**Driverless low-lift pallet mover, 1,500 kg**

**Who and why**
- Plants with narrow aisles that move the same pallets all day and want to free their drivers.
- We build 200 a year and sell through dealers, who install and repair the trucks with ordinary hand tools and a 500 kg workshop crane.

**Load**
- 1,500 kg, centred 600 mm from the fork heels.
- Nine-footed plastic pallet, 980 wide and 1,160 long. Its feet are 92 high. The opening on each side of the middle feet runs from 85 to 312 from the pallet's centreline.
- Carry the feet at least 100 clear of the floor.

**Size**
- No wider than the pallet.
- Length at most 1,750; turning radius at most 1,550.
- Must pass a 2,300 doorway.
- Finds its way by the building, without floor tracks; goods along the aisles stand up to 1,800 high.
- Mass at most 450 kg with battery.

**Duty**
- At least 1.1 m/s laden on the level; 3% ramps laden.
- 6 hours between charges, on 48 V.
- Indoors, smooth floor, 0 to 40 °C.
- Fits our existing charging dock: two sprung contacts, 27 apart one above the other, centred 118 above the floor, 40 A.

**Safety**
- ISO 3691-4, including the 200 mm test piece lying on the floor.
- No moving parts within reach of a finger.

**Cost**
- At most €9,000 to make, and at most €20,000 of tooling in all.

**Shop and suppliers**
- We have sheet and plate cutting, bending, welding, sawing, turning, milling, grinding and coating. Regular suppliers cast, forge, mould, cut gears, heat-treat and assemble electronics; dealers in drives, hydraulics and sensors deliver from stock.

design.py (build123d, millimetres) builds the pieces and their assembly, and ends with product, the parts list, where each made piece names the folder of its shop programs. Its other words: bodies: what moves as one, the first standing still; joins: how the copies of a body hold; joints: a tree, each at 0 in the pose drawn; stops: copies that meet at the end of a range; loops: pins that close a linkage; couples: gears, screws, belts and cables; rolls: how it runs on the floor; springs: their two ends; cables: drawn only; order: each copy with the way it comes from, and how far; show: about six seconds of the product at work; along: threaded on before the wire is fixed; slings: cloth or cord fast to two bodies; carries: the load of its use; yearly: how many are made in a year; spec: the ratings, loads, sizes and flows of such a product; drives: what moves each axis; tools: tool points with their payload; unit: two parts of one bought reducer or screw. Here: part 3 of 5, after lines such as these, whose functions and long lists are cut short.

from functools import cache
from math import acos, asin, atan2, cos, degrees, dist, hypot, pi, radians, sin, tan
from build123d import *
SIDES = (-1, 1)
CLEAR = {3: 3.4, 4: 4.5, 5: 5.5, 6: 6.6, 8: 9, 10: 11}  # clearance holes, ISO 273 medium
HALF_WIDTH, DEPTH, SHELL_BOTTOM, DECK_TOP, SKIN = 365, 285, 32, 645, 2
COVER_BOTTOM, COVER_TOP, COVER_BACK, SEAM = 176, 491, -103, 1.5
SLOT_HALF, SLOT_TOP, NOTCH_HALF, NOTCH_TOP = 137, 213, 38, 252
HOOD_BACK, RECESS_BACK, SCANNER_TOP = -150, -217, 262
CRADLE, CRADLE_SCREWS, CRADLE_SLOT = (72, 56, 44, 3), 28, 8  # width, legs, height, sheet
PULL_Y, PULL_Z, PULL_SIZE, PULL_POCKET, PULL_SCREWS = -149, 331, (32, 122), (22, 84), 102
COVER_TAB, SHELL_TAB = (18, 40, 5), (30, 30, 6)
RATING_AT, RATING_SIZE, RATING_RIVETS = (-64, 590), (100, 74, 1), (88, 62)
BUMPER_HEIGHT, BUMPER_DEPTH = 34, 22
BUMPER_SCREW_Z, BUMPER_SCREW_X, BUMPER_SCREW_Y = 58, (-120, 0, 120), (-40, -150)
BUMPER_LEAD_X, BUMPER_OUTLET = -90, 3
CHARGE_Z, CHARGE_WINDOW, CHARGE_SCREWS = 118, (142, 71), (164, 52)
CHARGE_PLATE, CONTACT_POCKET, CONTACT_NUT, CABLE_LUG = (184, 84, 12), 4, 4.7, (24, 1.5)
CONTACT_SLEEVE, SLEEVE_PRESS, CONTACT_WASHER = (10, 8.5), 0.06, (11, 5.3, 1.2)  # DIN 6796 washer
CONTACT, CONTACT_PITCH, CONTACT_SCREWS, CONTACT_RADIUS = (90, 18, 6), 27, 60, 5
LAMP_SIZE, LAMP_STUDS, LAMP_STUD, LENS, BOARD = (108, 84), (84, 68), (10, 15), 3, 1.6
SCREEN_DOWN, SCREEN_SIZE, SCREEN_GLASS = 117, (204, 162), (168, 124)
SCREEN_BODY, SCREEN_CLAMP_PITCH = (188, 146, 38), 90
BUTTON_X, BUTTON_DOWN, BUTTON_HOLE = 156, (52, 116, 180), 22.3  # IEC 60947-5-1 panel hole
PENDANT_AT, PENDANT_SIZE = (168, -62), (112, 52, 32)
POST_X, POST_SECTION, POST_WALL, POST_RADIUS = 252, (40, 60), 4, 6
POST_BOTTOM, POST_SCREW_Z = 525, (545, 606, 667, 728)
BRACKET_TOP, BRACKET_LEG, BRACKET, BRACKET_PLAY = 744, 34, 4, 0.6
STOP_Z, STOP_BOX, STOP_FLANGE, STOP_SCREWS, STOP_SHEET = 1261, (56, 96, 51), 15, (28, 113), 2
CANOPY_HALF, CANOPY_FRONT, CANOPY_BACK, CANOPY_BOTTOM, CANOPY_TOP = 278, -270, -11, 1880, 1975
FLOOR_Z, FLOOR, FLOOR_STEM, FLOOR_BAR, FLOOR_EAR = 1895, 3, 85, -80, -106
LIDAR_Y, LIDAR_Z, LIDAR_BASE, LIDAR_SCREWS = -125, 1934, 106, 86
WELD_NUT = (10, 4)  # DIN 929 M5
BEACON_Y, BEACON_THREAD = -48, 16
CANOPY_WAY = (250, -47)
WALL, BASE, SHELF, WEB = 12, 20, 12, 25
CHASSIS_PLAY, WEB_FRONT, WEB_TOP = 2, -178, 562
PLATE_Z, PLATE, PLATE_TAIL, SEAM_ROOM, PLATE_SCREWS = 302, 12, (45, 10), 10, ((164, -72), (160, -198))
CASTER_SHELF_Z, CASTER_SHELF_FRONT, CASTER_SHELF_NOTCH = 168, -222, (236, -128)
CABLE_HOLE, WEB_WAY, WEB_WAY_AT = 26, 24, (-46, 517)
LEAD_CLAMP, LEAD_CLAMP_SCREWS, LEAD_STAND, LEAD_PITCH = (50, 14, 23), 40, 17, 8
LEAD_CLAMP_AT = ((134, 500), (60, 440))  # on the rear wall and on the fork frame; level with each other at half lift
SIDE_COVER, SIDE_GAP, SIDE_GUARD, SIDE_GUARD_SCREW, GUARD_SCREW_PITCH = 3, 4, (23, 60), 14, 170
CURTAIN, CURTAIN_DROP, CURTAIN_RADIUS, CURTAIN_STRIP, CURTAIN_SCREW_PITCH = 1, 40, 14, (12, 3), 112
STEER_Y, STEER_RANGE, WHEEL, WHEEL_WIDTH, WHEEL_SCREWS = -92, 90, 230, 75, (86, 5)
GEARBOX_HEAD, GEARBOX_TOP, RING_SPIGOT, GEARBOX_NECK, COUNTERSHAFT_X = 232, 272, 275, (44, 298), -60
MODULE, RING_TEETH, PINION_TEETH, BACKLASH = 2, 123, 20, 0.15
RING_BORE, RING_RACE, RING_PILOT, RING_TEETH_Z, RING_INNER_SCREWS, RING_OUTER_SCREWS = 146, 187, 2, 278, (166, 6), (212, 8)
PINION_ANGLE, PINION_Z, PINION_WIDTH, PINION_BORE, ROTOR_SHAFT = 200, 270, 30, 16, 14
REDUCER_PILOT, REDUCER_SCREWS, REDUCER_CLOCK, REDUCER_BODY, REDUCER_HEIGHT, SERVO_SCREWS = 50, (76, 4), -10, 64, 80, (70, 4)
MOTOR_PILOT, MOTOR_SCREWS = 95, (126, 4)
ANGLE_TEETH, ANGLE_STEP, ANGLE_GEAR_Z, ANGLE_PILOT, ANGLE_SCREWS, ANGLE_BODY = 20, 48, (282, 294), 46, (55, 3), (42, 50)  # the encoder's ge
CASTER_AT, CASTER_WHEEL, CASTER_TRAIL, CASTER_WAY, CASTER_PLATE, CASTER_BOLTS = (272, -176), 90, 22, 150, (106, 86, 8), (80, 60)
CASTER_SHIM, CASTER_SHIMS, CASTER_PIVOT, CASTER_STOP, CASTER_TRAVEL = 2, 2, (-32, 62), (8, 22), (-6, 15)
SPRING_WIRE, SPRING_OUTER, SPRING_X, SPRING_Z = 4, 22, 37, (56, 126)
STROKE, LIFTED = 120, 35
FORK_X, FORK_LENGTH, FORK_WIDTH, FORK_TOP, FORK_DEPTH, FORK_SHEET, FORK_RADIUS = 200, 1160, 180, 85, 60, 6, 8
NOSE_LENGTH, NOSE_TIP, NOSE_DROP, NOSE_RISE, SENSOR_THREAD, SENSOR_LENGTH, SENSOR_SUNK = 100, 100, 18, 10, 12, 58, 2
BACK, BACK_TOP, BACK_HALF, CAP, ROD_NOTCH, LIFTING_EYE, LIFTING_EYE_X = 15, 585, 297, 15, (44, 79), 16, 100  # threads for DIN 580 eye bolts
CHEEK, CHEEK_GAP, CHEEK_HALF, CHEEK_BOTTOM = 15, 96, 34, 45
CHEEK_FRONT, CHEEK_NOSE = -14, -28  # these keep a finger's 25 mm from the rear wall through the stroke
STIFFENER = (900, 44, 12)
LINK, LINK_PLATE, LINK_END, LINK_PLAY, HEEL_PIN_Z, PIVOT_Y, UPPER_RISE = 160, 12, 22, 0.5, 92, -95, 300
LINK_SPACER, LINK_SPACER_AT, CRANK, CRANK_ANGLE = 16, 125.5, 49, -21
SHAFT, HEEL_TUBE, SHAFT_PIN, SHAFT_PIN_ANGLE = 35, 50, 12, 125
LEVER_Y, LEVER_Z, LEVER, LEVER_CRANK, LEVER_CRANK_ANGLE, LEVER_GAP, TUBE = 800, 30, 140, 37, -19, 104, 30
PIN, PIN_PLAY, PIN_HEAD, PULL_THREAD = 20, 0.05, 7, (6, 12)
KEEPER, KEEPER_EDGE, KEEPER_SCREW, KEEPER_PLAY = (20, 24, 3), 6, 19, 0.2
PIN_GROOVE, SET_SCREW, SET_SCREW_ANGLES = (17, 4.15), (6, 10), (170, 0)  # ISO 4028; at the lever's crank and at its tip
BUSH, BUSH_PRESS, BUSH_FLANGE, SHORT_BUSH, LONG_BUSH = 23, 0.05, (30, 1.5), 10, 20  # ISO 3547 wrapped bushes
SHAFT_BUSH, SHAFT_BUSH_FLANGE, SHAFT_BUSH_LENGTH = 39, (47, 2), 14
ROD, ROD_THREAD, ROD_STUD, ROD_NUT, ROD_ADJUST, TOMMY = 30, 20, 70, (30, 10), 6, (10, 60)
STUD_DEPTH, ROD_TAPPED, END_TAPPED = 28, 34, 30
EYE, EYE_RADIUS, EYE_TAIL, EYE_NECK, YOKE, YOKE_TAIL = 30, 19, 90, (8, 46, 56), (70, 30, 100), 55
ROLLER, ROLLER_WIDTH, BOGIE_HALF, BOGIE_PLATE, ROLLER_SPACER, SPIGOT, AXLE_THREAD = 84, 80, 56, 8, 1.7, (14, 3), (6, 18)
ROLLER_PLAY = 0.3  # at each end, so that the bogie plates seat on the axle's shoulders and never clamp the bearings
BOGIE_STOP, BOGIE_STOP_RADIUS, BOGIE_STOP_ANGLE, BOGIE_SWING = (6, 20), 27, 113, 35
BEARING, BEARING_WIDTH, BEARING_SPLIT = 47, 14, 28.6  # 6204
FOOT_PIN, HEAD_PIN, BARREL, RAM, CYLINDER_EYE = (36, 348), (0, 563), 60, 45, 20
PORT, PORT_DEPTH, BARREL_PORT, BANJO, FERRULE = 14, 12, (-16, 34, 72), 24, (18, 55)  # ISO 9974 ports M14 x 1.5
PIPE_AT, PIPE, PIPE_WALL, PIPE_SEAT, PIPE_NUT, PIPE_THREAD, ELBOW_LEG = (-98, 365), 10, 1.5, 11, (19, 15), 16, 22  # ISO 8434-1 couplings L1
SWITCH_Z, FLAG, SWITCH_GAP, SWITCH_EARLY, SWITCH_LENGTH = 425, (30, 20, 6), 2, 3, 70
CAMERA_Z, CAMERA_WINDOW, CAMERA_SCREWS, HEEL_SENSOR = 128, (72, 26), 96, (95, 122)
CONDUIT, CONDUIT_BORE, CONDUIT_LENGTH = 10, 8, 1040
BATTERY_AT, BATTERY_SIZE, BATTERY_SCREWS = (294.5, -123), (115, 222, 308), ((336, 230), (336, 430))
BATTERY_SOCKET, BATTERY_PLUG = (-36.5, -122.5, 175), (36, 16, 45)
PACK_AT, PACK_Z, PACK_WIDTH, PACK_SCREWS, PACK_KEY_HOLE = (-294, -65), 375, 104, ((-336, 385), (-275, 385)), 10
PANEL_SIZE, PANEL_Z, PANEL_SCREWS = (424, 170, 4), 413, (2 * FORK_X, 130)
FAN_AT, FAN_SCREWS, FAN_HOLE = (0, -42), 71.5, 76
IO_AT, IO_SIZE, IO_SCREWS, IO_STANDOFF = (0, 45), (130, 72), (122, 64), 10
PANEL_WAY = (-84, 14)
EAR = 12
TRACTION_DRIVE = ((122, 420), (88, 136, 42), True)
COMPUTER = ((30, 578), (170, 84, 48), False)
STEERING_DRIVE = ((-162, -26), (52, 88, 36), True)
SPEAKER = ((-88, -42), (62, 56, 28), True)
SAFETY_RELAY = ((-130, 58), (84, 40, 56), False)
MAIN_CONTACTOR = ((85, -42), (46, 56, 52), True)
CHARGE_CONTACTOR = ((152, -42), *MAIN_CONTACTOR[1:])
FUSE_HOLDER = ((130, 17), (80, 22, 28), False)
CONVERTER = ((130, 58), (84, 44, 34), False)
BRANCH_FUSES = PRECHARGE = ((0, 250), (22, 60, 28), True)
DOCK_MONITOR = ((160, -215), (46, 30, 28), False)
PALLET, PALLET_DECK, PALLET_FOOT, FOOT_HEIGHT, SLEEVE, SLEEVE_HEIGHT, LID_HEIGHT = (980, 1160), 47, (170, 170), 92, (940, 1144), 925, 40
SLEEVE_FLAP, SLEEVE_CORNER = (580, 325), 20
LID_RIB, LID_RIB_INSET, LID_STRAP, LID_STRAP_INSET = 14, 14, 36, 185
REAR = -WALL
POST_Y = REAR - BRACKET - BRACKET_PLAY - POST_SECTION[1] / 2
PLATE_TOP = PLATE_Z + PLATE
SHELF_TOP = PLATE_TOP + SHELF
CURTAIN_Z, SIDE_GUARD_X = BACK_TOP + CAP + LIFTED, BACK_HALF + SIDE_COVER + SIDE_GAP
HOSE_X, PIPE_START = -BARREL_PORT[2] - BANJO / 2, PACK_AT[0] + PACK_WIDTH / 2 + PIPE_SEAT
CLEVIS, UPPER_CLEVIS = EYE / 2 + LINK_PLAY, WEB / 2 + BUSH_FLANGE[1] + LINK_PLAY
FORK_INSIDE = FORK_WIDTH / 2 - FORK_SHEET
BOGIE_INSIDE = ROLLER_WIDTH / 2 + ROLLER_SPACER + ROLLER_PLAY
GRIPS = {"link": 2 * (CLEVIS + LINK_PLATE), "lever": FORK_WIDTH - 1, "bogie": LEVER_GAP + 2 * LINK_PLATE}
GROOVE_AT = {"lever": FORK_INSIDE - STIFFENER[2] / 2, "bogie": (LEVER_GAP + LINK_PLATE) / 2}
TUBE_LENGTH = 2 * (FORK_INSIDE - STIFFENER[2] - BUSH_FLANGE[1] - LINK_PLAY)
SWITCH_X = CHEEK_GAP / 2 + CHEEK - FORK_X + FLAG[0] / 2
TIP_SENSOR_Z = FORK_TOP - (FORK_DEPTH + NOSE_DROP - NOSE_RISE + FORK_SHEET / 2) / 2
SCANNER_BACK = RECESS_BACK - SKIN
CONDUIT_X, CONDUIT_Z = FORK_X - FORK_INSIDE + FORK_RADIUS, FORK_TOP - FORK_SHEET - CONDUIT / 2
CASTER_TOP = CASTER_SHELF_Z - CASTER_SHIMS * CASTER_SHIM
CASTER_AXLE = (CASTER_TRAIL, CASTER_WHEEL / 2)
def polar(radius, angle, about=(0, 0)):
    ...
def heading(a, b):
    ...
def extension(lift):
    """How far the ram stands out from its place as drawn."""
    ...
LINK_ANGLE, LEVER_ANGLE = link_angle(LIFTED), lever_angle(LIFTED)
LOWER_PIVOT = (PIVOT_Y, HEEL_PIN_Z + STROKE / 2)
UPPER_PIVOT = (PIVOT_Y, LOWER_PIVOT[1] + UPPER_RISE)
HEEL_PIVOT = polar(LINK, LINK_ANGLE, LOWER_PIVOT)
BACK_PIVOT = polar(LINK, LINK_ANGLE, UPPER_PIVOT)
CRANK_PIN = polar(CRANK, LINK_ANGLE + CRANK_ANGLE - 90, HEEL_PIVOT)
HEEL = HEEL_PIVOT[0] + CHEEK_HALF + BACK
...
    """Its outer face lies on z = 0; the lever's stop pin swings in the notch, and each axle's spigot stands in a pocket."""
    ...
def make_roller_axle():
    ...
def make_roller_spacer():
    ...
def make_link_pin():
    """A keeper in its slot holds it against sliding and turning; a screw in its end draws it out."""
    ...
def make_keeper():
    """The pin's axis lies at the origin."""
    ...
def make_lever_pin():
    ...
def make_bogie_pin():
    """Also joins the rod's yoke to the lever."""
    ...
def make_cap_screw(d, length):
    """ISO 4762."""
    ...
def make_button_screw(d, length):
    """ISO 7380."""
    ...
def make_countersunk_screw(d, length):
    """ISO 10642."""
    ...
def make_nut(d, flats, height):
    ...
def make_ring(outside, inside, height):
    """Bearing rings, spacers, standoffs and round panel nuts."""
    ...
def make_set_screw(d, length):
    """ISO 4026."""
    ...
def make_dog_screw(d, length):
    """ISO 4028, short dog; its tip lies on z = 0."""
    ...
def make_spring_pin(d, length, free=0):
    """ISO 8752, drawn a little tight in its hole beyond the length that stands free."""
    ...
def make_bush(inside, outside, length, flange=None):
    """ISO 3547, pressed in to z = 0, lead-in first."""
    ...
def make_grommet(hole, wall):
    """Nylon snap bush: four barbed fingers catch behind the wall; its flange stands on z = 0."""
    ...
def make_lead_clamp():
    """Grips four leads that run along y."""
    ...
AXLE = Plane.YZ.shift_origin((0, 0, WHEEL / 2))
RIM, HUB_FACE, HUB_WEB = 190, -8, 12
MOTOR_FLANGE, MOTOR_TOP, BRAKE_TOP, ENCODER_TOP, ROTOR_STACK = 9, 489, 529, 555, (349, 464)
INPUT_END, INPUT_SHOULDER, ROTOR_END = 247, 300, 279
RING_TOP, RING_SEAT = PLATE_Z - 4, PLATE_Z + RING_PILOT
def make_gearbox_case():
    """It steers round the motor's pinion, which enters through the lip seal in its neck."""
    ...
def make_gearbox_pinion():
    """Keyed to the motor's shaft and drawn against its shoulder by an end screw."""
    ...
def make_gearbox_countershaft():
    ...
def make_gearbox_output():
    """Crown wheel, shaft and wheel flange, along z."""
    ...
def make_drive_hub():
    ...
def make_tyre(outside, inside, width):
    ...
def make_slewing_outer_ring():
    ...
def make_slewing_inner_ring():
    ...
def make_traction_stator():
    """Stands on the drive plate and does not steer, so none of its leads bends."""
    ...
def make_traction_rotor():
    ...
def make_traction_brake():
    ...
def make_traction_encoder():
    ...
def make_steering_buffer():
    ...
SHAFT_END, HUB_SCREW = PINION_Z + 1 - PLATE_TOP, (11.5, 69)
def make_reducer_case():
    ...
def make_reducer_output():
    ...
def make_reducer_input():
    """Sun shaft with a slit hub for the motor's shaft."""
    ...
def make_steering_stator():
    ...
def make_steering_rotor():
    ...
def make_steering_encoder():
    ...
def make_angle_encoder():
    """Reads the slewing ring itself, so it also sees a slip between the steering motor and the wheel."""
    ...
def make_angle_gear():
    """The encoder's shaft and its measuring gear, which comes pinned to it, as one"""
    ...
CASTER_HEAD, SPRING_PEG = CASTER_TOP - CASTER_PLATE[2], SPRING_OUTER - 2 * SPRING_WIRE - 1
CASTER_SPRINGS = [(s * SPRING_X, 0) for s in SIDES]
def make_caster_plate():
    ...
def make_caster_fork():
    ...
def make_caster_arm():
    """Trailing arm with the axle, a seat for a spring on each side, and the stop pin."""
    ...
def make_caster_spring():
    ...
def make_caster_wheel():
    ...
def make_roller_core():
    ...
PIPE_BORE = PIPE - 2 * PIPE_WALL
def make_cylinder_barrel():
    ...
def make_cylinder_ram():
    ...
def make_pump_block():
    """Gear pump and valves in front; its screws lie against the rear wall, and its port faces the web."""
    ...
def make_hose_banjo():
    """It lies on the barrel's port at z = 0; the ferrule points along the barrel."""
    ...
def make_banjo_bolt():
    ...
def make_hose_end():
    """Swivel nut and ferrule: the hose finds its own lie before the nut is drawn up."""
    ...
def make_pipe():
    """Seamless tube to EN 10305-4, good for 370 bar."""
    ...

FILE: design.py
@cache
def make_pipe_coupling():
    """Male stud with its nut and cutting ring, as one"""
    flats, nut = PIPE_NUT
    with BuildPart() as coupling:
        boss(PORT, 2 - PORT_DEPTH, 0)
        prism(hexagon(flats), 0, 8)
        boss(PIPE_THREAD, 8, PIPE_SEAT)
        prism(hexagon(flats), PIPE_SEAT, PIPE_SEAT + nut)
        bore(PIPE, PIPE_SEAT, PIPE_SEAT + nut)
        bore(PIPE_BORE, 2 - PORT_DEPTH, PIPE_SEAT)
    return coupling.part


@cache
def make_pipe_elbow():
    """Union elbow: the pipe comes from -x into a nut with a cutting ring, and the hose screws on above."""
    flats, nut = PIPE_NUT
    with BuildPart() as elbow:
        prism(pad((18, 18), radius=3), -9, 9)
        boss(PIPE_THREAD, -nut, -9, on=Plane.YZ)
        prism(hexagon(flats), -2 * nut, -nut, Plane.YZ)
        boss(PIPE_THREAD, 9, ELBOW_LEG)
        bore(PIPE, -2 * nut, -nut, on=Plane.YZ)
        bore(PIPE_BORE, -nut, PIPE_BORE, on=Plane.YZ)
        bore(PIPE_BORE - 1, 0, ELBOW_LEG)
    return elbow.part


@cache
def make_pump_motor():
    with BuildPart() as motor:
        turned([(0, 28), (47, 28), (47, 36), (44, 36), (44, 136, 8), (0, 136)])
        prism(pad((44, 34), (0, -58), 4), 70, 120)  # start contactor
    return motor.part


@cache
def make_oil_tank():
    with BuildPart() as tank:
        prism(pad((104, 104), radius=14), -180, -28)
        cut(pad((98, 98), radius=11), -177, -31)
        boss(24, 52, 66, [(0, -48)], Plane.XZ)
    return tank.part


# Supply and control

@cache
def make_battery():
    """Its keyed power socket faces up, in front of the case."""
    (width, depth, height), (*socket, socket_top) = BATTERY_SIZE, BATTERY_SOCKET
    foot = CASTER_SHELF_Z + SHELF
    with BuildPart() as battery:
        prism(rounded([(-width / 2, -depth / 2, 4), (width / 2, -depth / 2, 25), (width / 2, depth / 2, 8), (-width / 2, depth / 2, 8)]), 0, height)
        prism(pad((14, 120), (-4, 150), 4), depth / 2, depth / 2 + 20, Plane.XZ)  # handle
        cut(pad((14, 92), (-4, 150)), depth / 2, depth / 2 + 14, Plane.XZ)
        prism(pad((BATTERY_PLUG[0] + 4, BATTERY_PLUG[1] + 8), socket), socket_top - 30, socket_top)
        cut(pad(BATTERY_PLUG[:2], socket, 3), socket_top - 12, socket_top)
        bore(8, -depth / 2, 16 - depth / 2, [(x - BATTERY_AT[0], z - foot) for x, z in BATTERY_SCREWS], Plane.XZ)
    return battery.part


@cache
def make_battery_plug():
    width, depth, height = BATTERY_PLUG
    with BuildPart() as plug:
        prism(pad((width, depth), radius=3), -11, 0)
        prism(pad((width + 2, depth + 4), radius=4), 0, height)
    return plug.part


@cache
def make_unit(unit, screw=4, fins=0):
    _, (width, height, depth), upright = unit
    with BuildPart() as case:
        prism(pad((width, height + 2 * EAR) if upright else (width + 2 * EAR, height), radius=3), 0, 3)
        prism(pad((width, height), radius=2), 3, depth - 8)
        if fins:
            prism([pad((2, height - 4), ((k - (fins - 1) / 2) * (width - 8) / (fins - 1), 0)) for k in range(fins)], depth - 8, depth)
        else:
            prism([pad((width - 10, height / 4), (0, s * height / 3.2), 1) for s in SIDES], depth - 8, depth)
        bore(CLEAR[screw], 0, 3, ears(unit, (0, 0)))
    return case.part


@cache
def make_speaker():
    _, (width, height, depth), _ = SPEAKER
    with BuildPart() as speaker:
        prism(pad((width, height + 2 * EAR), radius=8), 0, 3)
        turned([(0, 3), (height / 2, 3), (height / 2, depth), (height / 2 - 3, depth), (9, depth - 10), (0, depth - 7)])
        bore(CLEAR[4], 0, 3, ears(SPEAKER, (0, 0)))
    return speaker.part


@cache
def make_fan():
    with BuildPart() as fan:
        prism(pad((80, 80), radius=5), 0, 25)
        bore(FAN_HOLE, 0, 25)
        boss(32, 0, 22)
        prism([Rot(Z=45 * k) * pad((FAN_HOLE + 2, 3)) for k in (0, 2)], 0, 3)
        prism([Rot(Z=360 * k / 7) * rounded([(14, -4), (34, 2), (31, 18), (13, 6)]) for k in range(7)], 12, 14)
        bore(CLEAR[4], 0, 25, grid((FAN_SCREWS, FAN_SCREWS)))
    return fan.part


@cache
def make_fan_guard():
    with BuildPart() as guard:
        prism(pad((80, 80), radius=5), 0, 2)
        cut(fan_grille(), 0, 2)
        bore(CLEAR[4], 0, 2, grid((FAN_SCREWS, FAN_SCREWS)))
    return guard.part


@cache
def make_barrel_sensor(length):
    """Threaded sensor: its face lies on z = 0 and its lead leaves at the top."""
    d = SENSOR_THREAD
    with BuildPart() as sensor:
        turned([(0, 0), (d / 2, 0), (d / 2, length - 8), (4, length - 8), (4, length), (0, length)])
    return sensor.part

@cache
def make_pallet_camera():
    with BuildPart() as camera:
        prism(slot((CAMERA_SCREWS + 12, 25)), 0, 3)
        prism(slot((CAMERA_SCREWS - 10, 25)), 3, 24)
        bore(9, 0, 1, [(x, 0) for x in (-25, 0, 25)])
        bore(CLEAR[4], 0, 3, [(s * CAMERA_SCREWS / 2, 0) for s in SIDES])
    return camera.part


# Devices on the shell and the gantry

@cache
def make_bumper():
    """Sensing edge on its rail, shaped to the skirt."""
    with BuildPart() as bumper:
        prism(strip(BODY_PLAN[::-1], BUMPER_DEPTH), SHELL_BOTTOM, SHELL_BOTTOM + BUMPER_HEIGHT)
        outer = [e for e in bumper.edges() if abs(e.tangent_at(0.5).Z) < 0.1 and e.distance_to(body_form()) > BUMPER_DEPTH]
        fillet(outer, 13)
        for face, at in BUMPER_SCREWS:
            bore(5, 0, 10, [at], face)
        bore(11, 0, BUMPER_OUTLET, [(BUMPER_LEAD_X, BUMPER_SCREW_Z)], FRONT)
    return bumper.part


@cache
def make_scanner_body():
    """Upside down, its back on its bracket."""
    with BuildPart() as body:
        prism(pad((60, 60), (0, SCANNER_BACK - 30), 4), SLOT_TOP + 2, SCANNER_TOP)
        bore(3, -SCANNER_BACK, 6 - SCANNER_BACK, SCANNER_SCREWS, Plane.XZ)
    return body.part


@cache
def make_scanner_window():
    with BuildPart() as window:
        turned([(0, COVER_BOTTOM + 1), (24, COVER_BOTTOM + 1, 4), (28, SLOT_TOP + 2), (0, SLOT_TOP + 2)])
    return window.part


@cache
def make_flush_pull():
    screws = [(0, s * PULL_SCREWS / 2) for s in SIDES]
    with BuildPart() as pull:
        prism(slot(PULL_SIZE), 0, 2)
        prism(pad(PULL_POCKET, radius=6), -11, 0)
        cut(pad((PULL_POCKET[0] - 3, PULL_POCKET[1] - 3), radius=4.5), -9.5, 2)
        bore(CLEAR[4], 0, 2, screws)
    return pull.part


@cache
def make_screen_case():
    with BuildPart() as case:
        prism(pad(SCREEN_SIZE, radius=5), 0, 6)
        chamfer(case.edges().group_by(Axis.Z)[-1], 1.5)
        prism(pad(SCREEN_BODY[:2], radius=1), -SCREEN_BODY[2], 0)
        cut(pad((SCREEN_GLASS[0] + 2.4, SCREEN_GLASS[1] + 2.4)), 3, 6)
        for s in SIDES:
            bore(4, *sorted((s * SCREEN_BODY[0] / 2, s * (SCREEN_BODY[0] / 2 - 11))), [(k * SCREEN_CLAMP_PITCH / 2, -SKIN - 12) for k in SIDES], Plane.YZ)
    return case.part


@cache
def make_screen_glass():
    with BuildPart() as glass:
        prism(pad(SCREEN_GLASS), 3, 5)
    return glass.part


@cache
def make_screen_clamp():
    """Angle clip: screwed to the screen's side at z = 0, its foot bears on the deck."""
    with BuildPart() as clamp:
        prism(rounded([(-6, 0), (12, 0), (12, 12), (9, 12), (9, 3), (-6, 3)]), -8, 8, Plane.YZ)
        bore(CLEAR[4], 0, 3)
    return clamp.part


def switch_body(panel):
    """Collar, M22 barrel and contact block of a 22 mm control."""
    return [(0, -44), (10.5, -44), (10.5, -14), (11, -14), (11, panel), (14.5, panel), (14.5, panel + 4), (13, panel + 6)]


@cache
def make_push_button():
    with BuildPart() as button:
        turned([*switch_body(1), (11.5, 7), (11.5, 11, 2), (0, 11)])
    return button.part


@cache
def make_selector():
    with BuildPart() as selector:
        turned([*switch_body(1), (0, 7)])
        prism(pad((26, 9), radius=3), 7, 23)
    return selector.part


@cache
def make_key_switch():
    with BuildPart() as switch:
        turned([*switch_body(1), (10, 7), (10, 13), (0, 13)])
        prism(pad((22, 20), (0, 22), 6), -2, 2, Plane.XZ)
    return switch.part


@cache
def make_pendant_socket():
    with BuildPart() as socket:
        turned([*switch_body(1), (12, 7), (12, 14), (8, 14), (8, 2), (0, 2)])
    return socket.part


@cache
def make_legend_plate():
    with BuildPart() as plate:
        prism(pad((32, 50), (0, 8), 2), 0, 1)
        bore(BUTTON_HOLE, 0, 1)
    return plate.part


PLUG_LENGTH = 72


@cache
def make_pendant_plug():
    with BuildPart() as plug:
        turned([(0, 3), (8, 3), (8, 14), (13, 14), (13, 30), (11, 32), (11, PLUG_LENGTH - 16), (6, PLUG_LENGTH), (0, PLUG_LENGTH)])
    return plug.part


@cache
def make_pendant():
    length, width, height = PENDANT_SIZE
    with BuildPart() as pendant:
        prism(rounded([(-length / 2, 0), (length / 2, 0), (length / 2, 12, 6), (8, height, 60), (-length / 2, height, 8)]), -width / 2, width / 2, Plane.XZ)
        fillet(pendant.edges().filter_by(lambda e: abs(e.center().Y) > width / 2 - 0.1 and e.center().Z > 1), 4)
    return pendant.part


@cache
def make_dust_cap():
    with BuildPart() as cap:
        turned([(0, 12), (12, 12, 3), (12, 0), (10, 0), (10, 10), (0, 10)])
    return cap.part


@cache
def make_antenna():
    with BuildPart() as antenna:
        turned([(0, 9), (6.5, 9), (6.5, 30), (8.5, 46, 30), (7, 158, 5), (0, 158)])
    return antenna.part


@cache
def make_antenna_base():
    with BuildPart() as base:
        turned([(0, -12), (3, -12), (3, 0), (7, 0), (7, 3), (5, 3), (5, 9), (0, 9)])
    return base.part


@cache
def make_stop_button():
    with BuildPart() as button:
        turned([*switch_body(1), (10, 7), (10, 14), (20, 14), (20, 26, 6), (0, 28)])
    return button.part


@cache
def make_lidar_base():
    with BuildPart() as base:
        prism(pad((LIDAR_BASE, LIDAR_BASE), radius=10), 0, 56)
        boss(78, 56, 68)
        bore(CLEAR[5], 0, 10, grid((LIDAR_SCREWS, LIDAR_SCREWS)))
        bore(10, 10, 56, grid((LIDAR_SCREWS, LIDAR_SCREWS)))
    return base.part


@cache
def make_lidar_window():
    with BuildPart() as window:
        turned([(0, 68), (33, 68), (36, 110), (0, 110)])
    return window.part


@cache
def make_lidar_cap():
    with BuildPart() as cap:
        turned([(0, 110), (38, 110), (38, 115, 3), (0, 115)])
    return cap.part


@cache
def make_beacon_base():
    with BuildPart() as base:
        turned([(0, -10), (BEACON_THREAD / 2, -10), (BEACON_THREAD / 2, 0), (25, 0), (25, 22), (0, 22)])
    return base.part


@cache
def make_beacon_lens():
    with BuildPart() as lens:
        turned([(0, 22), (24, 22), (24, 66, 6), (0, 66)])
    return lens.part


# The load: the pallet's y counts from the heel, its z from the forks' top

@cache
def make_pallet():
    width, length = PALLET
    feet = [(i * (width / 2 - PALLET_FOOT[0] / 2 - 8), length / 2 + j * (length / 2 - PALLET_FOOT[1] / 2 - 12)) for i in (-1, 0, 1) for j in (-1, 0, 1)]
    with BuildPart() as pallet:
        prism(pad(PALLET, (0, length / 2), 32), 0, PALLET_DECK)
        extrude([pad(PALLET_FOOT, at, 36) for at in feet], amount=-FOOT_HEIGHT, taper=8)
        cut(pad(SLEEVE, (0, length / 2), 20), PALLET_DECK - 15, PALLET_DECK)
    return pallet.part


@cache
def make_sleeve():
    with BuildPart() as sleeve:
        prism(pad(SLEEVE), 0, SLEEVE_HEIGHT)
        chamfer(sleeve.edges().filter_by(Axis.Z), SLEEVE_CORNER)  # each corner folds along two creases
        cut(pad((SLEEVE[0] - 20, SLEEVE[1] - 20), radius=24), 0, SLEEVE_HEIGHT)
        cut([pad((8, 8), (0, s * SLEEVE[1] / 2)) for s in SIDES], 0, SLEEVE_HEIGHT)  # folds
        flap = pad((SLEEVE_FLAP[0] + 10, 2 * SLEEVE_FLAP[1] + 20)) - pad((SLEEVE_FLAP[0], 2 * SLEEVE_FLAP[1]))
        cut(flap.faces(), SLEEVE[0] / 2 - 4, SLEEVE[0] / 2, Plane.YZ)
        prism([pad((56, 56), (s * SLEEVE_FLAP[0] / 2, 44), 4) for s in SIDES], SLEEVE[0] / 2 - 4, SLEEVE[0] / 2 + 12, Plane.YZ)  # latches
    return sleeve.part


@cache
def make_lid():
    with BuildPart() as lid:
        prism(pad((PALLET[0] - 8, PALLET[1]), radius=30), -14, 10)
        prism(pad(SLEEVE, radius=24), 10, LID_HEIGHT - 14)
        chamfer(lid.edges().group_by(Axis.Z)[-1], 6)
        top, (half_x, half_y) = LID_HEIGHT - 14, (size / 2 for size in SLEEVE)
        prism([pad((SLEEVE[0] - 80, LID_RIB), (0, s * (half_y - LID_RIB_INSET)), 4) for s in SIDES], top, top + LID_RIB)  # stacking ribs, notched for straps
        prism([pad((LID_RIB, SLEEVE[1] - 80), (s * (half_x - LID_RIB_INSET), 0), 4) for s in SIDES], top, top + LID_RIB)
        cut([pad((LID_STRAP, SLEEVE[1]), (s * (half_x - LID_STRAP_INSET), 0)) for s in SIDES], top, top + LID_RIB)
        cut([pad((SLEEVE[0], LID_STRAP), (0, s * (half_y - LID_STRAP_INSET))) for s in SIDES], top, top + LID_RIB)
        cut(pad((SLEEVE[0] + 1, SLEEVE[1] + 1), radius=20), -14, 0)
    return lid.part


# Where the copies stand. Of a pair, the first is at -x

def beside(x, at=(0, 0), angle=0):
    """For a piece drawn in y and z, with its own z across the truck."""
    return Pos(x, *at) * Rot(X=angle) * Plane.YZ.location


def across(y, at=(0, 0)):
    """For a piece drawn in x and z, with its own z toward the front."""
    return Pos(at[0], y, at[1]) * Plane.XZ.location


def seats(on, places, height=0, under=False):
    """Places on a face; under: the part's z points into the face."""
    on = on.location if isinstance(on, Plane) else on
    return [on * Pos(*at, height) * (FLIP if under else Pos()) for at in places]


def facing(x, at, side, angle=0):
    """On a pivot, with the part's z toward that side."""
    return beside(x, at, angle) * (Pos() if side > 0 else FLIP)


def pairs(offset):
    """Both sides of both fork lines."""
    return [(s * FORK_X + k * offset, k) for s in SIDES for k in SIDES]


FLIP = Rot(X=180)
FORKS = [s * FORK_X for s in SIDES]
FRAME = Pos(0, HEEL, LIFTED)
STEER = Pos(0, STEER_Y, 0)
HUB = STEER * AXLE.location
REDUCER, ANGLE_ENCODER = Pos(*PINION_AT, PLATE_TOP), Pos(*ANGLE_AT, PLATE_TOP)
SERVO = REDUCER * Pos(Z=REDUCER_HEIGHT)
MESH = Rot(Z=PINION_ANGLE + 180 / PINION_TEETH)
CASTERS = [Pos(s * CASTER_AT[0], CASTER_AT[1]) for s in SIDES]
BARREL_AT = beside(0, FOOT_PIN, heading(FOOT_PIN, RAM_PIN) - 90) * Rot(Y=180)
PACK, BANJO_AT, ELBOW = Pos(*PACK_AT, PACK_Z), BARREL_AT * Pos(*BARREL_PORT), Pos(HOSE_X, *PIPE_AT)
BATTERY = Pos(*BATTERY_AT, CASTER_SHELF_Z + SHELF)
INNER_WALL, OUTER_WALL = across(REAR), across(0)
PANEL = across(WEB_FRONT, (0, PANEL_Z))
LEFT_WEB_EDGE, RIGHT_WEB_EDGE = (across(WEB_FRONT, (x, 0)) for x in FORKS)
BASE_FACE = Pos(Z=SHELL_BOTTOM + BASE)
PANEL_FACE = PANEL * Pos(Z=PANEL_SIZE[2])
POSTS = [Pos(s * POST_X, POST_Y) * Rot(Z=90 - 90 * s) for s in SIDES]
POST_FACES = [post * Pos(POST_SECTION[0] / 2) for post in POSTS]
STOPS = [face * beside(0, (0, STOP_Z)) for face in POST_FACES]
LAMPS = [facet.offset(-SKIN) for facet in FACETS]
LAMP_BACK = -(LAMP_STUD[1] + BOARD)
CHARGER = FRONT.offset(-SKIN).location * Pos(0, CHARGE_Z)
CONTACT_FACE = CHARGER * Pos(Z=CONTACT[2] - CONTACT_POCKET)
CONTACT_HOLES = [(s * CONTACT_SCREWS / 2, y) for _, y in CONTACTS for s in SIDES]
SLEEVE_END = -CONTACT_POCKET - CONTACT_SLEEVE[1]
CONTACT_WASHERS = [seats(CHARGER, [at], SLEEVE_END - CABLE_LUG[1] * (at[0] > 0), True)[0] for at in CONTACT_HOLES]
PULLS = [flank.location * Pos(s * PULL_Y, PULL_Z) for s, flank in zip(SIDES, FLANKS)]
PULL_HOLES = [(0, s * PULL_SCREWS / 2) for s in SIDES]
SCREEN = CONSOLE.location * Pos(0, -SCREEN_DOWN)
CLAMPS = [SCREEN * Plane((s * SCREEN_BODY[0] / 2, k * SCREEN_CLAMP_PITCH / 2, -SKIN - 12), x_dir=(0, s, 0), z_dir=(s, 0, 0)).location for s in SIDES for k in SIDES]
CONTROLS = seats(CONSOLE, BUTTONS)
LIDAR = Pos(0, LIDAR_Y, LIDAR_Z)
BEACON = Pos(0, BEACON_Y, FLOOR_Z) * FLIP
BACK_FACE = FRAME * across(-BACK)
CURTAIN_STRIPS = [Pos(0, y, CURTAIN_Z + CURTAIN) for y in CURTAIN_EDGES]
LEAD_CLAMPS = [OUTER_WALL * Pos(*LEAD_CLAMP_AT[0]) * FLIP, BACK_FACE * Pos(*LEAD_CLAMP_AT[1])]
ROLLERS = [(x, (BOGIE_PIVOT[0] + k * BOGIE_HALF, BOGIE_PIVOT[1])) for x in FORKS for k in SIDES]
BEARINGS = [facing(x + s * (ROLLER_WIDTH / 2 - BEARING_WIDTH), at, s) for x, at in ROLLERS for s in SIDES]
RODS = [beside(x, polar((ROD_SPAN + EYE_TAIL - YOKE_TAIL) / 2, ROD_ANGLE, CRANK_PIN), ROD_ANGLE) * Rot(Y=90) for x in FORKS]
EYES, YOKES = ([beside(x, at, ROD_ANGLE + turn) for x in FORKS] for at, turn in ((CRANK_PIN, 0), (LEVER_CRANK_PIN, 180)))
HEEL_TUBES = [beside(x, HEEL_PIVOT, LINK_ANGLE + SHAFT_PIN_ANGLE) for x in FORKS]
NOSES = [FRAME * Pos(x, FORK_LENGTH - NOSE_LENGTH) for x in FORKS]
TIP_SENSORS = [FRAME * across(FORK_LENGTH - SENSOR_SUNK, (x, TIP_SENSOR_Z)) for x in FORKS]
LOAD = FRAME * Pos(0, 1, FORK_TOP)
DUST_CAP_AT = across(-DEPTH - 1, (BUTTON_X - 6, 503))

# Each link pin, and the way its keeper lies
LINK_PIVOTS = [*((x, at, LINK_ANGLE + turn) for at, turn in ((LOWER_PIVOT, 0), (UPPER_PIVOT, 0), (BACK_PIVOT, 180), (CRANK_PIN, CRANK_KEEPER)) for x in FORKS), (0, FOOT_PIN, 180), (0, RAM_PIN, 180)]
LINK_PINS = [facing(x, at, x, angle) * Pos(Z=(UPPER_CLEVIS - CLEVIS) * (at in (UPPER_PIVOT, BACK_PIVOT))) for x, at, angle in LINK_PIVOTS]
KEEPERS = [pin * Pos(Z=GRIPS["link"] / 2) for pin in LINK_PINS]
STUD_TOP = ROD_LENGTH / 2 + ROD_STUD - STUD_DEPTH

# Parts that go in along their own z
SEATS = {
    "Link pin": LINK_PINS,
    "Keeper screw": [at * Pos(KEEPER_SCREW, 0, KEEPER[2]) for at in KEEPERS],
    "Lever pin": [facing(x, LEVER_PIVOT, x) for x in FORKS],
    "Bogie pin": [facing(x, at, x) for at in (BOGIE_PIVOT, LEVER_CRANK_PIN) for x in FORKS],
    "Pin screw": [at * Pos(Z=PIN_GROOVE[0] / 2) for at in (
        *(beside(s * (FORK_X + GROOVE_AT["bogie"]), LEVER_PIVOT, LEVER_ANGLE) * radial(pin, angle).location for pin, angle in zip(LEVER_PINS, SET_SCREW_ANGLES) for s in SIDES),
        *(beside(s * (FORK_X + GROOVE_AT["lever"])) * radial(LEVER_PIVOT, -90).location for s in SIDES))],
    "Shaft pin": [tube * beside(-HEEL_TUBE / 2) for tube in HEEL_TUBES],
    "Pivot bush": [facing(x, at, k) for at in (LOWER_PIVOT, UPPER_PIVOT, BACK_PIVOT) for x, k in pairs(WEB / 2)] + [facing(x, BOGIE_PIVOT, k) for x, k in pairs(BOGIE_INSIDE + BOGIE_PLATE)],
    "Bush": [beside(x + EYE / 2, CRANK_PIN) for x in FORKS],
    "Yoke bush": [facing(x, LEVER_CRANK_PIN, k) for x, k in pairs(YOKE[2] / 2)],
    "Flanged bush": [facing(x, LEVER_PIVOT, k) for x, k in pairs(TUBE_LENGTH / 2)],
    "Shaft bush": [facing(x, HEEL_PIVOT, -k) for x, k in pairs(CHEEK_GAP / 2)],
    "Stop pin": [facing(x, polar(BOGIE_STOP_RADIUS, LEVER_ANGLE + BOGIE_STOP_ANGLE, BOGIE_PIVOT), k) for x, k in pairs(LEVER_GAP / 2 + LINK_PLATE - BOGIE_STOP[1])],
    "Bogie plate": [Pos(x, *BOGIE_PIVOT) * Rot(Z=90 * k - 90) * Plane.YZ.location for x, k in pairs(BOGIE_INSIDE + BOGIE_PLATE)],
    "Rod stud": [rod * Pos(Z=STUD_TOP) for rod in RODS],
    "Left-hand stud": [rod * FLIP * Pos(Z=STUD_TOP) for rod in RODS],
    "Roller spacer": [at * Pos(Z=BEARING_WIDTH) for at in BEARINGS],
    "Axle screw": [at * Pos(Z=BEARING_WIDTH + ROLLER_SPACER + ROLLER_PLAY + BOGIE_PLATE) for at in BEARINGS],
    "Wheel screw": seats(HUB, bolt_circle(WHEEL_SCREWS), HUB_FACE + HUB_WEB),
    "Outer ring screw": seats(STEER, bolt_circle(RING_OUTER_SCREWS, 22.5), RING_TOP - 9),
    "Inner ring screw": seats(STEER, bolt_circle(RING_INNER_SCREWS), PLATE_TOP),
    "Plate screw": seats(Pos(), both_sides(PLATE_SCREWS), PLATE_Z, True),
    "Tray screw": seats(Pos(), TRAY_HOLES, PLATE_Z - SKIN, True),
    "Encoder screw": seats(ANGLE_ENCODER, bolt_circle(ANGLE_SCREWS), 3),
    "Motor screw": seats(STEER, bolt_circle(MOTOR_SCREWS, 45), PLATE_TOP + MOTOR_FLANGE),
    "Rotor screw": seats(STEER, [(0, 0)], INPUT_END, True),
    "Reducer screw": seats(REDUCER, bolt_circle(REDUCER_SCREWS, REDUCER_CLOCK), 8),
    "Hub screw": seats(REDUCER * across(-5), [HUB_SCREW]),
    "Servo screw": seats(SERVO, bolt_circle(SERVO_SCREWS, 45), 7),
    "Pinion screw": seats(Pos(), [PINION_AT], PINION_Z - 3, True),
    "Buffer screw": seats(Pos(), BUFFERS, PLATE_TOP),
    "Caster screw": [at for caster in CASTERS for at in seats(caster, grid(CASTER_BOLTS), CASTER_HEAD, True)],
    "Hose banjo": [BANJO_AT], "Banjo bolt": [BANJO_AT * Pos(Z=BANJO)], "Hose end": [ELBOW * Pos(Z=ELBOW_LEG - 10)],
    "Pipe coupling": [beside(PIPE_START - PIPE_SEAT, PIPE_AT)], "Pipe": [beside(PIPE_START, PIPE_AT)],
    "Guard screw": seats(OUTER_WALL, SIDE_GUARD_HOLES, -SKIN, True) + [FRAME * facing(s * (BACK_HALF + SIDE_COVER), at, s) for s in SIDES for at in SIDE_COVER_HOLES],
    "Curtain screw": [at * Pos(x, 0, CURTAIN_STRIP[1]) for at in CURTAIN_STRIPS for x in CURTAIN_SCREW_ROW],
    "Proximity switch": [*seats(OUTER_WALL, LIFT_SWITCHES, -SWITCH_FACE), Pos(*HOME_AT, GEARBOX_TOP + 2)],
    "Switch nut": [*seats(OUTER_WALL, LIFT_SWITCHES, under=True), Pos(*HOME_AT, SHELF_TOP)],
    "Light sensor": [*TIP_SENSORS, FRAME * across(-1, HEEL_SENSOR)],
    "Sensor nut": [*(at * Pos(Z=FORK_SHEET - SENSOR_SUNK) for at in TIP_SENSORS), BACK_FACE * Pos(*HEEL_SENSOR)],
    "Camera screw": seats(BACK_FACE, [(s * CAMERA_SCREWS / 2, CAMERA_Z) for s in SIDES], 3),
    "Pack screw": seats(OUTER_WALL, PACK_SCREWS, under=True),
    "Battery screw": seats(OUTER_WALL, BATTERY_SCREWS, under=True),
    "Wall unit screw": seats(INNER_WALL, ears(TRACTION_DRIVE) + ears(COMPUTER), 3),
    "Panel screw": seats(PANEL_FACE, grid(PANEL_SCREWS)),
    "Unit screw": seats(PANEL_FACE, [at for unit in PANEL_UNITS for at in ears(unit)], 3) + seats(LEFT_WEB_EDGE, ears(BRANCH_FUSES), 3)
    + seats(RIGHT_WEB_EDGE, ears(PRECHARGE), 3) + seats(BASE_FACE, ears(DOCK_MONITOR), 3),
    "Fan screw": seats(PANEL_FACE, grid((FAN_SCREWS, FAN_SCREWS), FAN_AT), 27),
    "Board screw": seats(PANEL, grid(IO_SCREWS, IO_AT), IO_STANDOFF + BOARD),
    "Post screw": [face * beside(BRACKET, (0, z)) for face in POST_FACES for z in POST_SCREW_Z],
    "Stop box screw": [at for stop in STOPS for at in seats(stop, grid(STOP_SCREWS), STOP_SHEET)],
    "Post grommet": [face * beside(0, (0, STOP_Z - 30)) for face in POST_FACES],
    "Panel grommet": seats(PANEL_FACE, [PANEL_WAY]),
    "Skirt grommet": seats(FRONT, [(BUMPER_LEAD_X, BUMPER_SCREW_Z)], -SKIN, True),
    "Plate grommet": seats(INNER_WALL, WALL_WAYS),
    "Web grommet": [facing(s * (FORK_X - WEB / 2), WEB_WAY_AT, -s) for s in SIDES],
    "Canopy grommet": seats(Pos(), both_sides([CANOPY_WAY]), FLOOR_Z + FLOOR),
    "Lead clamp": LEAD_CLAMPS,
    "Lead clamp screw": [at for clamp in LEAD_CLAMPS for at in seats(clamp, [(s * LEAD_CLAMP_SCREWS / 2, 0) for s in SIDES], LEAD_CLAMP[2])],
    "Weld nut": seats(LIDAR, grid((LIDAR_SCREWS, LIDAR_SCREWS)), -FLOOR, True),
    "Stop nut": [stop * Pos(Z=STOP_BOX[2] - STOP_SHEET) * FLIP for stop in STOPS],
    "Lidar screw": seats(LIDAR, grid((LIDAR_SCREWS, LIDAR_SCREWS)), 10),
    "Shell screw": seats(OUTER_WALL, WALL_TABS, under=True),
    "Skirt screw": seats(BASE_FACE, FOOT_TABS, SHELL_TAB[2]),
    "Cover screw": [face.location * Pos(*at) for face, at, _ in COVER_SCREWS],
    "Cover tab": [face.location * Pos(*at, -SKIN) * Rot(Z=turn) for face, at, turn in COVER_SCREWS],
    "Bumper screw": [seats(face, [at], -SKIN, True)[0] for face, at in BUMPER_SCREWS],
    "Scanner screw": seats(across(SCANNER_BACK + CRADLE[3]), SCANNER_SCREWS, under=True),
    "Bracket screw": [facing(s * (CRADLE[0] / 2 + SKIN), at, s) for s in SIDES for at in CRADLE_HOLES],
    "Charging screw": seats(CHARGER, grid(CHARGE_SCREWS), SKIN),
    "Charging nut": seats(CHARGER, grid(CHARGE_SCREWS), -CHARGE_PLATE[2], True),
    "Contact screw": seats(CONTACT_FACE, CONTACT_HOLES),
    "Contact sleeve": seats(CHARGER, CONTACT_HOLES, -CONTACT_POCKET, True),
    "Contact washer": CONTACT_WASHERS,
    "Contact nut": [at * Pos(Z=CONTACT_WASHER[2]) for at in CONTACT_WASHERS],
    "Cable lug": seats(CHARGER, CONTACT_HOLES[1::2], SLEEVE_END, True),
    "Lamp stud": [at for lamp in LAMPS for at in seats(lamp, grid(LAMP_STUDS), under=True)],
    "Lamp lens": [lamp.location * FLIP for lamp in LAMPS],
    "Lamp screw": [at for lamp in LAMPS for at in seats(lamp, grid(LAMP_STUDS), LAMP_BACK, True)],
    "Flush pull": PULLS,
    "Pull screw": [at for pull in PULLS for at in seats(pull, PULL_HOLES, 2)],
    "Pull nut": [at for pull in PULLS for at in seats(pull, PULL_HOLES, -SKIN, True)],
    "Rating rivet": seats(FLANKS[1], grid(RATING_RIVETS, RATING_AT), RATING_SIZE[2]),
    "Screen clamp": CLAMPS,
    "Clamp screw": [at * Pos(Z=3) for at in CLAMPS],
    "Legend plate": CONTROLS,
    "Control nut": seats(CONSOLE, BUTTONS, -SKIN, True),
    "Antenna nut": seats(Pos(), ANTENNAS, DECK_TOP - SKIN, True),
}

if __name__ == "__main__":
    assembly = Compound(children=[
        OUTER_WALL * make_rear_wall(),  # Rear wall-1
        Pos(Z=SHELL_BOTTOM) * make_base_plate(),  # Base plate-1
        *[beside(x) * make_web() for x in FORKS],  # Web

        Pos(Z=PLATE_TOP) * make_drive_shelf(),  # Drive shelf-1
        *[Pos(Z=CASTER_SHELF_Z + SHELF / 2) * Rot(Y=90 - 90 * s) * make_caster_shelf() for s in SIDES],  # Caster shelf
        *[beside(s * (CLEVIS + LINK_PLATE / 2)) * make_foot_lug() for s in SIDES],  # Foot lug
        *[at * make_post_bracket() for at in POST_FACES],  # Post bracket
        Pos(Z=PLATE_Z) * make_drive_plate(),  # Drive plate-1
        *[at * make_cap_screw(10, 25) for at in SEATS["Plate screw"]],  # Plate screw
        Pos(*PINION_AT) * Rot(Z=PINION_ANGLE) * make_pinion_guard(),  # Pinion guard-1
        Pos(*ANGLE_AT) * Rot(Z=ANGLE_HEADING) * make_encoder_guard(),  # Encoder guard-1
        *[at * make_button_screw(4, 8) for at in SEATS["Tray screw"]],  # Tray screw
        *[at * make_bush(PIN, BUSH, SHORT_BUSH, BUSH_FLANGE) for at in SEATS["Pivot bush"]],  # Pivot bush

        STEER * make_gearbox_case(),  # Gearbox case-1
        STEER * make_gearbox_pinion(),  # Gearbox pinion-1
        STEER * Pos(COUNTERSHAFT_X) * make_gearbox_countershaft(),  # Gearbox countershaft-1
        HUB * make_gearbox_output(),  # Gearbox output-1
        HUB * make_drive_hub(),  # Drive hub-1
        HUB * make_tyre(WHEEL, RIM, WHEEL_WIDTH),  # Drive tyre-1
        *[at * make_cap_screw(10, 25) for at in SEATS["Wheel screw"]],  # Wheel screw
        STEER * make_slewing_outer_ring(),  # Slewing outer ring-1
        STEER * make_slewing_inner_ring(),  # Slewing inner ring-1
        *[at * make_cap_screw(8, 30) for at in SEATS["Outer ring screw"]],  # Outer ring screw
        *[at * make_cap_screw(8, 25) for at in SEATS["Inner ring screw"]],  # Inner ring screw
        STEER * make_traction_stator(),  # Traction stator-1
        STEER * make_traction_rotor(),  # Traction rotor-1
        STEER * make_traction_brake(),  # Traction brake-1
        STEER * make_traction_encoder(),  # Traction encoder-1
        *[at * make_countersunk_screw(5, 45) for at in SEATS["Rotor screw"]],  # Rotor screw
        *[at * make_cap_screw(6, 16) for at in SEATS["Motor screw"]],  # Motor screw
        REDUCER * make_reducer_case(),  # Reducer case-1
        REDUCER * MESH * make_reducer_output(),  # Reducer output-1
        REDUCER * make_reducer_input(),  # Reducer input-1
        Pos(*PINION_AT, PINION_Z) * MESH * make_steering_pinion(),  # Steering pinion-1
        Pos(*PINION_AT, PINION_Z) * make_pinion_washer(),  # Pinion washer-1
        *[at * make_cap_screw(5, 16) for at in SEATS["Pinion screw"]],  # Pinion screw
        *[at * make_cap_screw(5, 16) for at in SEATS["Reducer screw"]],  # Reducer screw
        SERVO * make_steering_stator(),  # Steering stator-1
        SERVO * make_steering_rotor(),  # Steering rotor-1
        SERVO * make_steering_encoder(),  # Steering encoder-1
        *[at * make_cap_screw(5, 16) for at in SEATS["Servo screw"]],  # Servo screw
        *[at * make_cap_screw(4, 12) for at in SEATS["Hub screw"]],  # Hub screw
        ANGLE_ENCODER * make_angle_encoder(),  # Angle encoder-1
        ANGLE_ENCODER * Rot(Z=ANGLE_HEADING + 180 / ANGLE_TEETH) * make_angle_gear(),  # Angle gear-1
        *[at * make_cap_screw(4, 12) for at in SEATS["Encoder screw"]],  # Encoder screw
        *[Pos(*at, PLATE_Z) * make_steering_buffer() for at in BUFFERS],  # Steering buffer
        *[at * make_cap_screw(10, 25) for at in SEATS["Buffer screw"]],  # Buffer screw

        *[at * make_caster_plate() for at in CASTERS],  # Caster plate
        *[at * make_caster_fork() for at in CASTERS],  # Caster fork
        *[at * make_caster_arm() for at in CASTERS],  # Caster arm
        *[at * beside(0, CASTER_AXLE) * make_caster_wheel() for at in CASTERS],  # Caster wheel
        *[at * make_caster_spring() for caster in CASTERS for at in seats(caster, CASTER_SPRINGS, SPRING_Z[0])],  # Caster spring
        *[at * Pos(Z=CASTER_TOP + k * CASTER_SHIM) * make_caster_shim() for at in CASTERS for k in range(CASTER_SHIMS)],  # Caster shim
        *[at * make_cap_screw(8, 20) for at in SEATS["Caster screw"]],  # Caster screw

        FRAME * across(0) * make_back_plate(),  # Back plate-1
        *[beside(x, (HEEL_PIVOT[0], LIFTED)) * make_cheek() for x, _ in pairs((CHEEK_GAP + CHEEK) / 2)],  # Cheek
        FRAME * Pos(Z=BACK_TOP) * make_cap_plate(),  # Cap plate-1
        *[beside(x, BACK_PIVOT) * make_upper_lug() for x in FORKS],  # Upper lug
        *[beside(s * (CLEVIS + LINK_PLATE / 2), RAM_PIN) * make_head_lug() for s in SIDES],  # Head lug
        across(HEEL_PIVOT[0] + CHEEK_FRONT + FLAG[2], (SWITCH_X, SWITCH_Z + LIFTED)) * make_switch_flag(),  # Switch flag-1
        *[FRAME * Pos(x) * make_fork() for x in FORKS],  # Fork
        *[FRAME * beside(x) * make_fork_stiffener() for x, _ in pairs(FORK_INSIDE - STIFFENER[2] / 2)],  # Fork stiffener
        *[at * make_fork_nose() for at in NOSES],  # Fork nose
        *[at * NOSE_TOP.location * make_nose_cap() for at in NOSES],  # Nose cap
        *[FRAME * across(CONDUIT_LENGTH, (s * CONDUIT_X, CONDUIT_Z)) * make_conduit() for s in SIDES],  # Conduit
        *[at * make_bush(SHAFT, SHAFT_BUSH, SHAFT_BUSH_LENGTH, SHAFT_BUSH_FLANGE) for at in SEATS["Shaft bush"]],  # Shaft bush
        *[at * make_barrel_sensor(SENSOR_LENGTH) for at in SEATS["Light sensor"]],  # Light sensor
        *[at * make_nut(SENSOR_THREAD, 18, 6) for at in SEATS["Sensor nut"]],  # Sensor nut
        BACK_FACE * Pos(0, CAMERA_Z) * make_pallet_camera(),  # Pallet camera-1
        *[at * make_cap_screw(4, 12) for at in SEATS["Camera screw"]],  # Camera screw

        *[beside(x, LOWER_PIVOT, LINK_ANGLE) * make_link_plate() for x, _ in pairs(CLEVIS + LINK_PLATE / 2)],  # Link plate
        *[at * make_heel_tube() for at in HEEL_TUBES],  # Heel tube
        beside(0, HEEL_PIVOT, LINK_ANGLE + SHAFT_PIN_ANGLE) * make_cross_shaft(),  # Cross shaft-1
        *[at * make_spring_pin(SHAFT_PIN, HEEL_TUBE) for at in SEATS["Shaft pin"]],  # Shaft pin
        *[beside(x, UPPER_PIVOT, LINK_ANGLE) * make_upper_link() for x, _ in pairs(UPPER_CLEVIS + LINK_PLATE / 2)],  # Upper link
        *[beside(x, polar(LINK_SPACER_AT, LINK_ANGLE, UPPER_PIVOT)) * make_link_spacer() for x in FORKS],  # Link spacer
        *[beside(x, LEVER_PIVOT) * make_pivot_tube() for x in FORKS],  # Pivot tube
        *[at * make_bush(PIN, BUSH, LONG_BUSH, BUSH_FLANGE) for at in SEATS["Flanged bush"]],  # Flanged bush
        *[beside(x, LEVER_PIVOT, LEVER_ANGLE) * make_lever_arm() for x, _ in pairs((LEVER_GAP + LINK_PLATE) / 2)],  # Lever arm
        *[at * make_push_rod() for at in RODS],  # Push rod
        *[at * make_set_screw(ROD_THREAD, ROD_STUD) for at in SEATS["Rod stud"]],  # Rod stud
        *[at * make_set_screw(ROD_THREAD, ROD_STUD) for at in SEATS["Left-hand stud"]],  # Left-hand stud
        *[at * make_rod_eye() for at in EYES],  # Rod eye
        *[at * make_bush(PIN, BUSH, EYE) for at in SEATS["Bush"]],  # Bush
        *[at * make_rod_yoke() for at in YOKES],  # Rod yoke
        *[at * make_bush(PIN, BUSH, LONG_BUSH) for at in SEATS["Yoke bush"]],  # Yoke bush
        *[at * beside(YOKE_TAIL) * Rot(Z=90) * make_nut(ROD_THREAD, *ROD_NUT) for at in YOKES],  # Rod nut
        *[at * beside(EYE_TAIL) * Rot(Z=90) * make_nut(ROD_THREAD, *ROD_NUT) for at in EYES],  # Left-hand nut
        *[at * make_bogie_plate() for at in SEATS["Bogie plate"]],  # Bogie plate
        *[at * make_spring_pin(*BOGIE_STOP, BOGIE_STOP[1] - LINK_PLATE) for at in SEATS["Stop pin"]],  # Stop pin
        *[beside(x, at) * make_roller_axle() for x, at in ROLLERS],  # Roller axle
        *[beside(x, at) * make_roller_core() for x, at in ROLLERS],  # Roller core
        *[beside(x, at) * make_tyre(ROLLER, 60, ROLLER_WIDTH) for x, at in ROLLERS],  # Roller tyre
        *[at * make_ring(BEARING_SPLIT, PIN, BEARING_WIDTH) for at in BEARINGS],  # Bearing inner ring
        *[at * make_ring(BEARING, BEARING_SPLIT, BEARING_WIDTH) for at in BEARINGS],  # Bearing outer ring
        *[at * make_roller_spacer() for at in SEATS["Roller spacer"]],  # Roller spacer
        *[at * make_countersunk_screw(AXLE_THREAD[0], 20) for at in SEATS["Axle screw"]],  # Axle screw
        *[at * make_link_pin() for at in SEATS["Link pin"]],  # Link pin
        *[at * make_keeper() for at in KEEPERS],  # Keeper
        *[at * make_button_screw(6, 12) for at in SEATS["Keeper screw"]],  # Keeper screw
        *[at * make_lever_pin() for at in SEATS["Lever pin"]],  # Lever pin
        *[at * make_bogie_pin() for at in SEATS["Bogie pin"]],  # Bogie pin
        *[at * make_dog_screw(*SET_SCREW) for at in SEATS["Pin screw"]],  # Pin screw
        *[Pos(s * SIDE_GUARD_X, 0, SIDE_GUARD_Z) * Rot(Y=90 - 90 * s) * make_side_guard() for s in SIDES],  # Side guard
        *[FRAME * beside(s * (BACK_HALF + SIDE_COVER / 2)) * make_side_cover() for s in SIDES],  # Side cover
        *[at * make_button_screw(5, 12) for at in SEATS["Guard screw"]],  # Guard screw
        Pos(Z=CURTAIN_Z) * make_curtain(),  # Curtain-1
        *[at * make_curtain_strip() for at in CURTAIN_STRIPS],  # Curtain strip
        *[at * make_button_screw(4, 12) for at in SEATS["Curtain screw"]],  # Curtain screw

        BARREL_AT * make_cylinder_barrel(),  # Cylinder barrel-1
        BARREL_AT * Pos(0, -extension(0)) * make_cylinder_ram(),  # Cylinder ram-1
        PACK * make_pump_block(),  # Pump block-1
        PACK * make_pump_motor(),  # Pump motor-1
        PACK * make_oil_tank(),  # Oil tank-1
        *[at * make_cap_screw(10, 25) for at in SEATS["Pack screw"]],  # Pack screw
        BANJO_AT * make_hose_banjo(),  # Hose banjo-1
        *[at * make_banjo_bolt() for at in SEATS["Banjo bolt"]],  # Banjo bolt
        *[at * make_hose_end() for at in SEATS["Hose end"]],  # Hose end
        *[at * make_pipe_coupling() for at in SEATS["Pipe coupling"]],  # Pipe coupling
        *[at * make_pipe() for at in SEATS["Pipe"]],  # Pipe
        ELBOW * make_pipe_elbow(),  # Pipe elbow-1
        *[at * make_barrel_sensor(SWITCH_LENGTH) for at in SEATS["Proximity switch"]],  # Proximity switch
        *[at * make_nut(SENSOR_THREAD, 18, 6) for at in SEATS["Switch nut"]],  # Switch nut

        BATTERY * make_battery(),  # Battery-1
        BATTERY * Pos(*BATTERY_SOCKET) * make_battery_plug(),  # Battery plug-1
        *[at * make_cap_screw(8, 25) for at in SEATS["Battery screw"]],  # Battery screw
        INNER_WALL * Pos(*TRACTION_DRIVE[0]) * make_unit(TRACTION_DRIVE, 5, 9),  # Traction drive-1
        INNER_WALL * Pos(*COMPUTER[0]) * make_unit(COMPUTER, 5, 19),  # Computer-1
        *[at * make_cap_screw(5, 12) for at in SEATS["Wall unit screw"]],  # Wall unit screw
        PANEL * make_electrical_plate(),  # Electrical plate-1
        *[at * make_cap_screw(6, 16) for at in SEATS["Panel screw"]],  # Panel screw
        PANEL_FACE * Pos(*STEERING_DRIVE[0]) * make_unit(STEERING_DRIVE, fins=7),  # Steering drive-1
        PANEL_FACE * Pos(*SPEAKER[0]) * make_speaker(),  # Speaker-1
        PANEL_FACE * Pos(*SAFETY_RELAY[0]) * make_unit(SAFETY_RELAY),  # Safety relay-1
        PANEL_FACE * Pos(*MAIN_CONTACTOR[0]) * make_unit(MAIN_CONTACTOR),  # Main contactor-1
        PANEL_FACE * Pos(*CHARGE_CONTACTOR[0]) * make_unit(CHARGE_CONTACTOR),  # Charge contactor-1
        PANEL_FACE * Pos(*FUSE_HOLDER[0]) * make_unit(FUSE_HOLDER),  # Fuse holder-1
        PANEL_FACE * Pos(*CONVERTER[0]) * make_unit(CONVERTER, fins=11),  # Converter-1
        LEFT_WEB_EDGE * Pos(*BRANCH_FUSES[0]) * make_unit(BRANCH_FUSES),  # Branch fuse holder-1
        RIGHT_WEB_EDGE * Pos(*PRECHARGE[0]) * make_unit(PRECHARGE, fins=3),  # Precharge unit-1
        BASE_FACE * Pos(*DOCK_MONITOR[0]) * make_unit(DOCK_MONITOR),  # Dock monitor-1
        *[at * make_cap_screw(4, 8) for at in SEATS["Unit screw"]],  # Unit screw
        PANEL_FACE * Pos(*FAN_AT) * make_fan(),  # Fan-1
        PANEL_FACE * Pos(*FAN_AT, 25) * make_fan_guard(),  # Fan guard-1
        *[at * make_cap_screw(4, 35) for at in SEATS["Fan screw"]],  # Fan screw
        *[at * make_ring(4.2, 3, IO_STANDOFF) for at in seats(PANEL, grid(IO_SCREWS, IO_AT))],  # Board standoff
        PANEL * Pos(*IO_AT, IO_STANDOFF) * make_io_board(),  # IO board-1
        *[at * make_cap_screw(3, 8) for at in SEATS["Board screw"]],  # Board screw

        *[at * make_post() for at in POSTS],  # Post
        *[at * Pos(-POST_WALL) * make_nut_bar() for at in POST_FACES],  # Nut bar
        *[at * make_cap_screw(8, 16) for at in SEATS["Post screw"]],  # Post screw
        *[at * make_grommet(12, POST_WALL) for at in SEATS["Post grommet"]],  # Post grommet
        *[at * make_grommet(CABLE_HOLE, PANEL_SIZE[2]) for at in SEATS["Panel grommet"]],  # Panel grommet
        *[at * make_grommet(8, SKIN) for at in SEATS["Skirt grommet"]],  # Skirt grommet
        *[at * make_grommet(CABLE_HOLE, WALL) for at in SEATS["Plate grommet"]],  # Plate grommet
        *[at * make_grommet(WEB_WAY, WEB) for at in SEATS["Web grommet"]],  # Web grommet
        *[at * make_grommet(CABLE_HOLE, FLOOR) for at in SEATS["Canopy grommet"]],  # Canopy grommet
        *[at * make_lead_clamp() for at in LEAD_CLAMPS],  # Lead clamp
        *[at * make_cap_screw(4, 30) for at in SEATS["Lead clamp screw"]],  # Lead clamp screw
        *[at * make_nut(5, *WELD_NUT) for at in SEATS["Weld nut"]],  # Weld nut
        Pos(Z=FLOOR_Z) * make_canopy_floor(),  # Canopy floor-1
        make_canopy_band(),  # Canopy band-1
        Pos(Z=CANOPY_TOP - SKIN) * make_canopy_top(),  # Canopy top-1
        LIDAR * Rot(Z=90) * make_scanner_seat(),  # Scanner seat-1
        LIDAR * make_lidar_base(),  # Lidar base-1
        LIDAR * make_lidar_window(),  # Lidar window-1
        LIDAR * make_lidar_cap(),  # Lidar cap-1
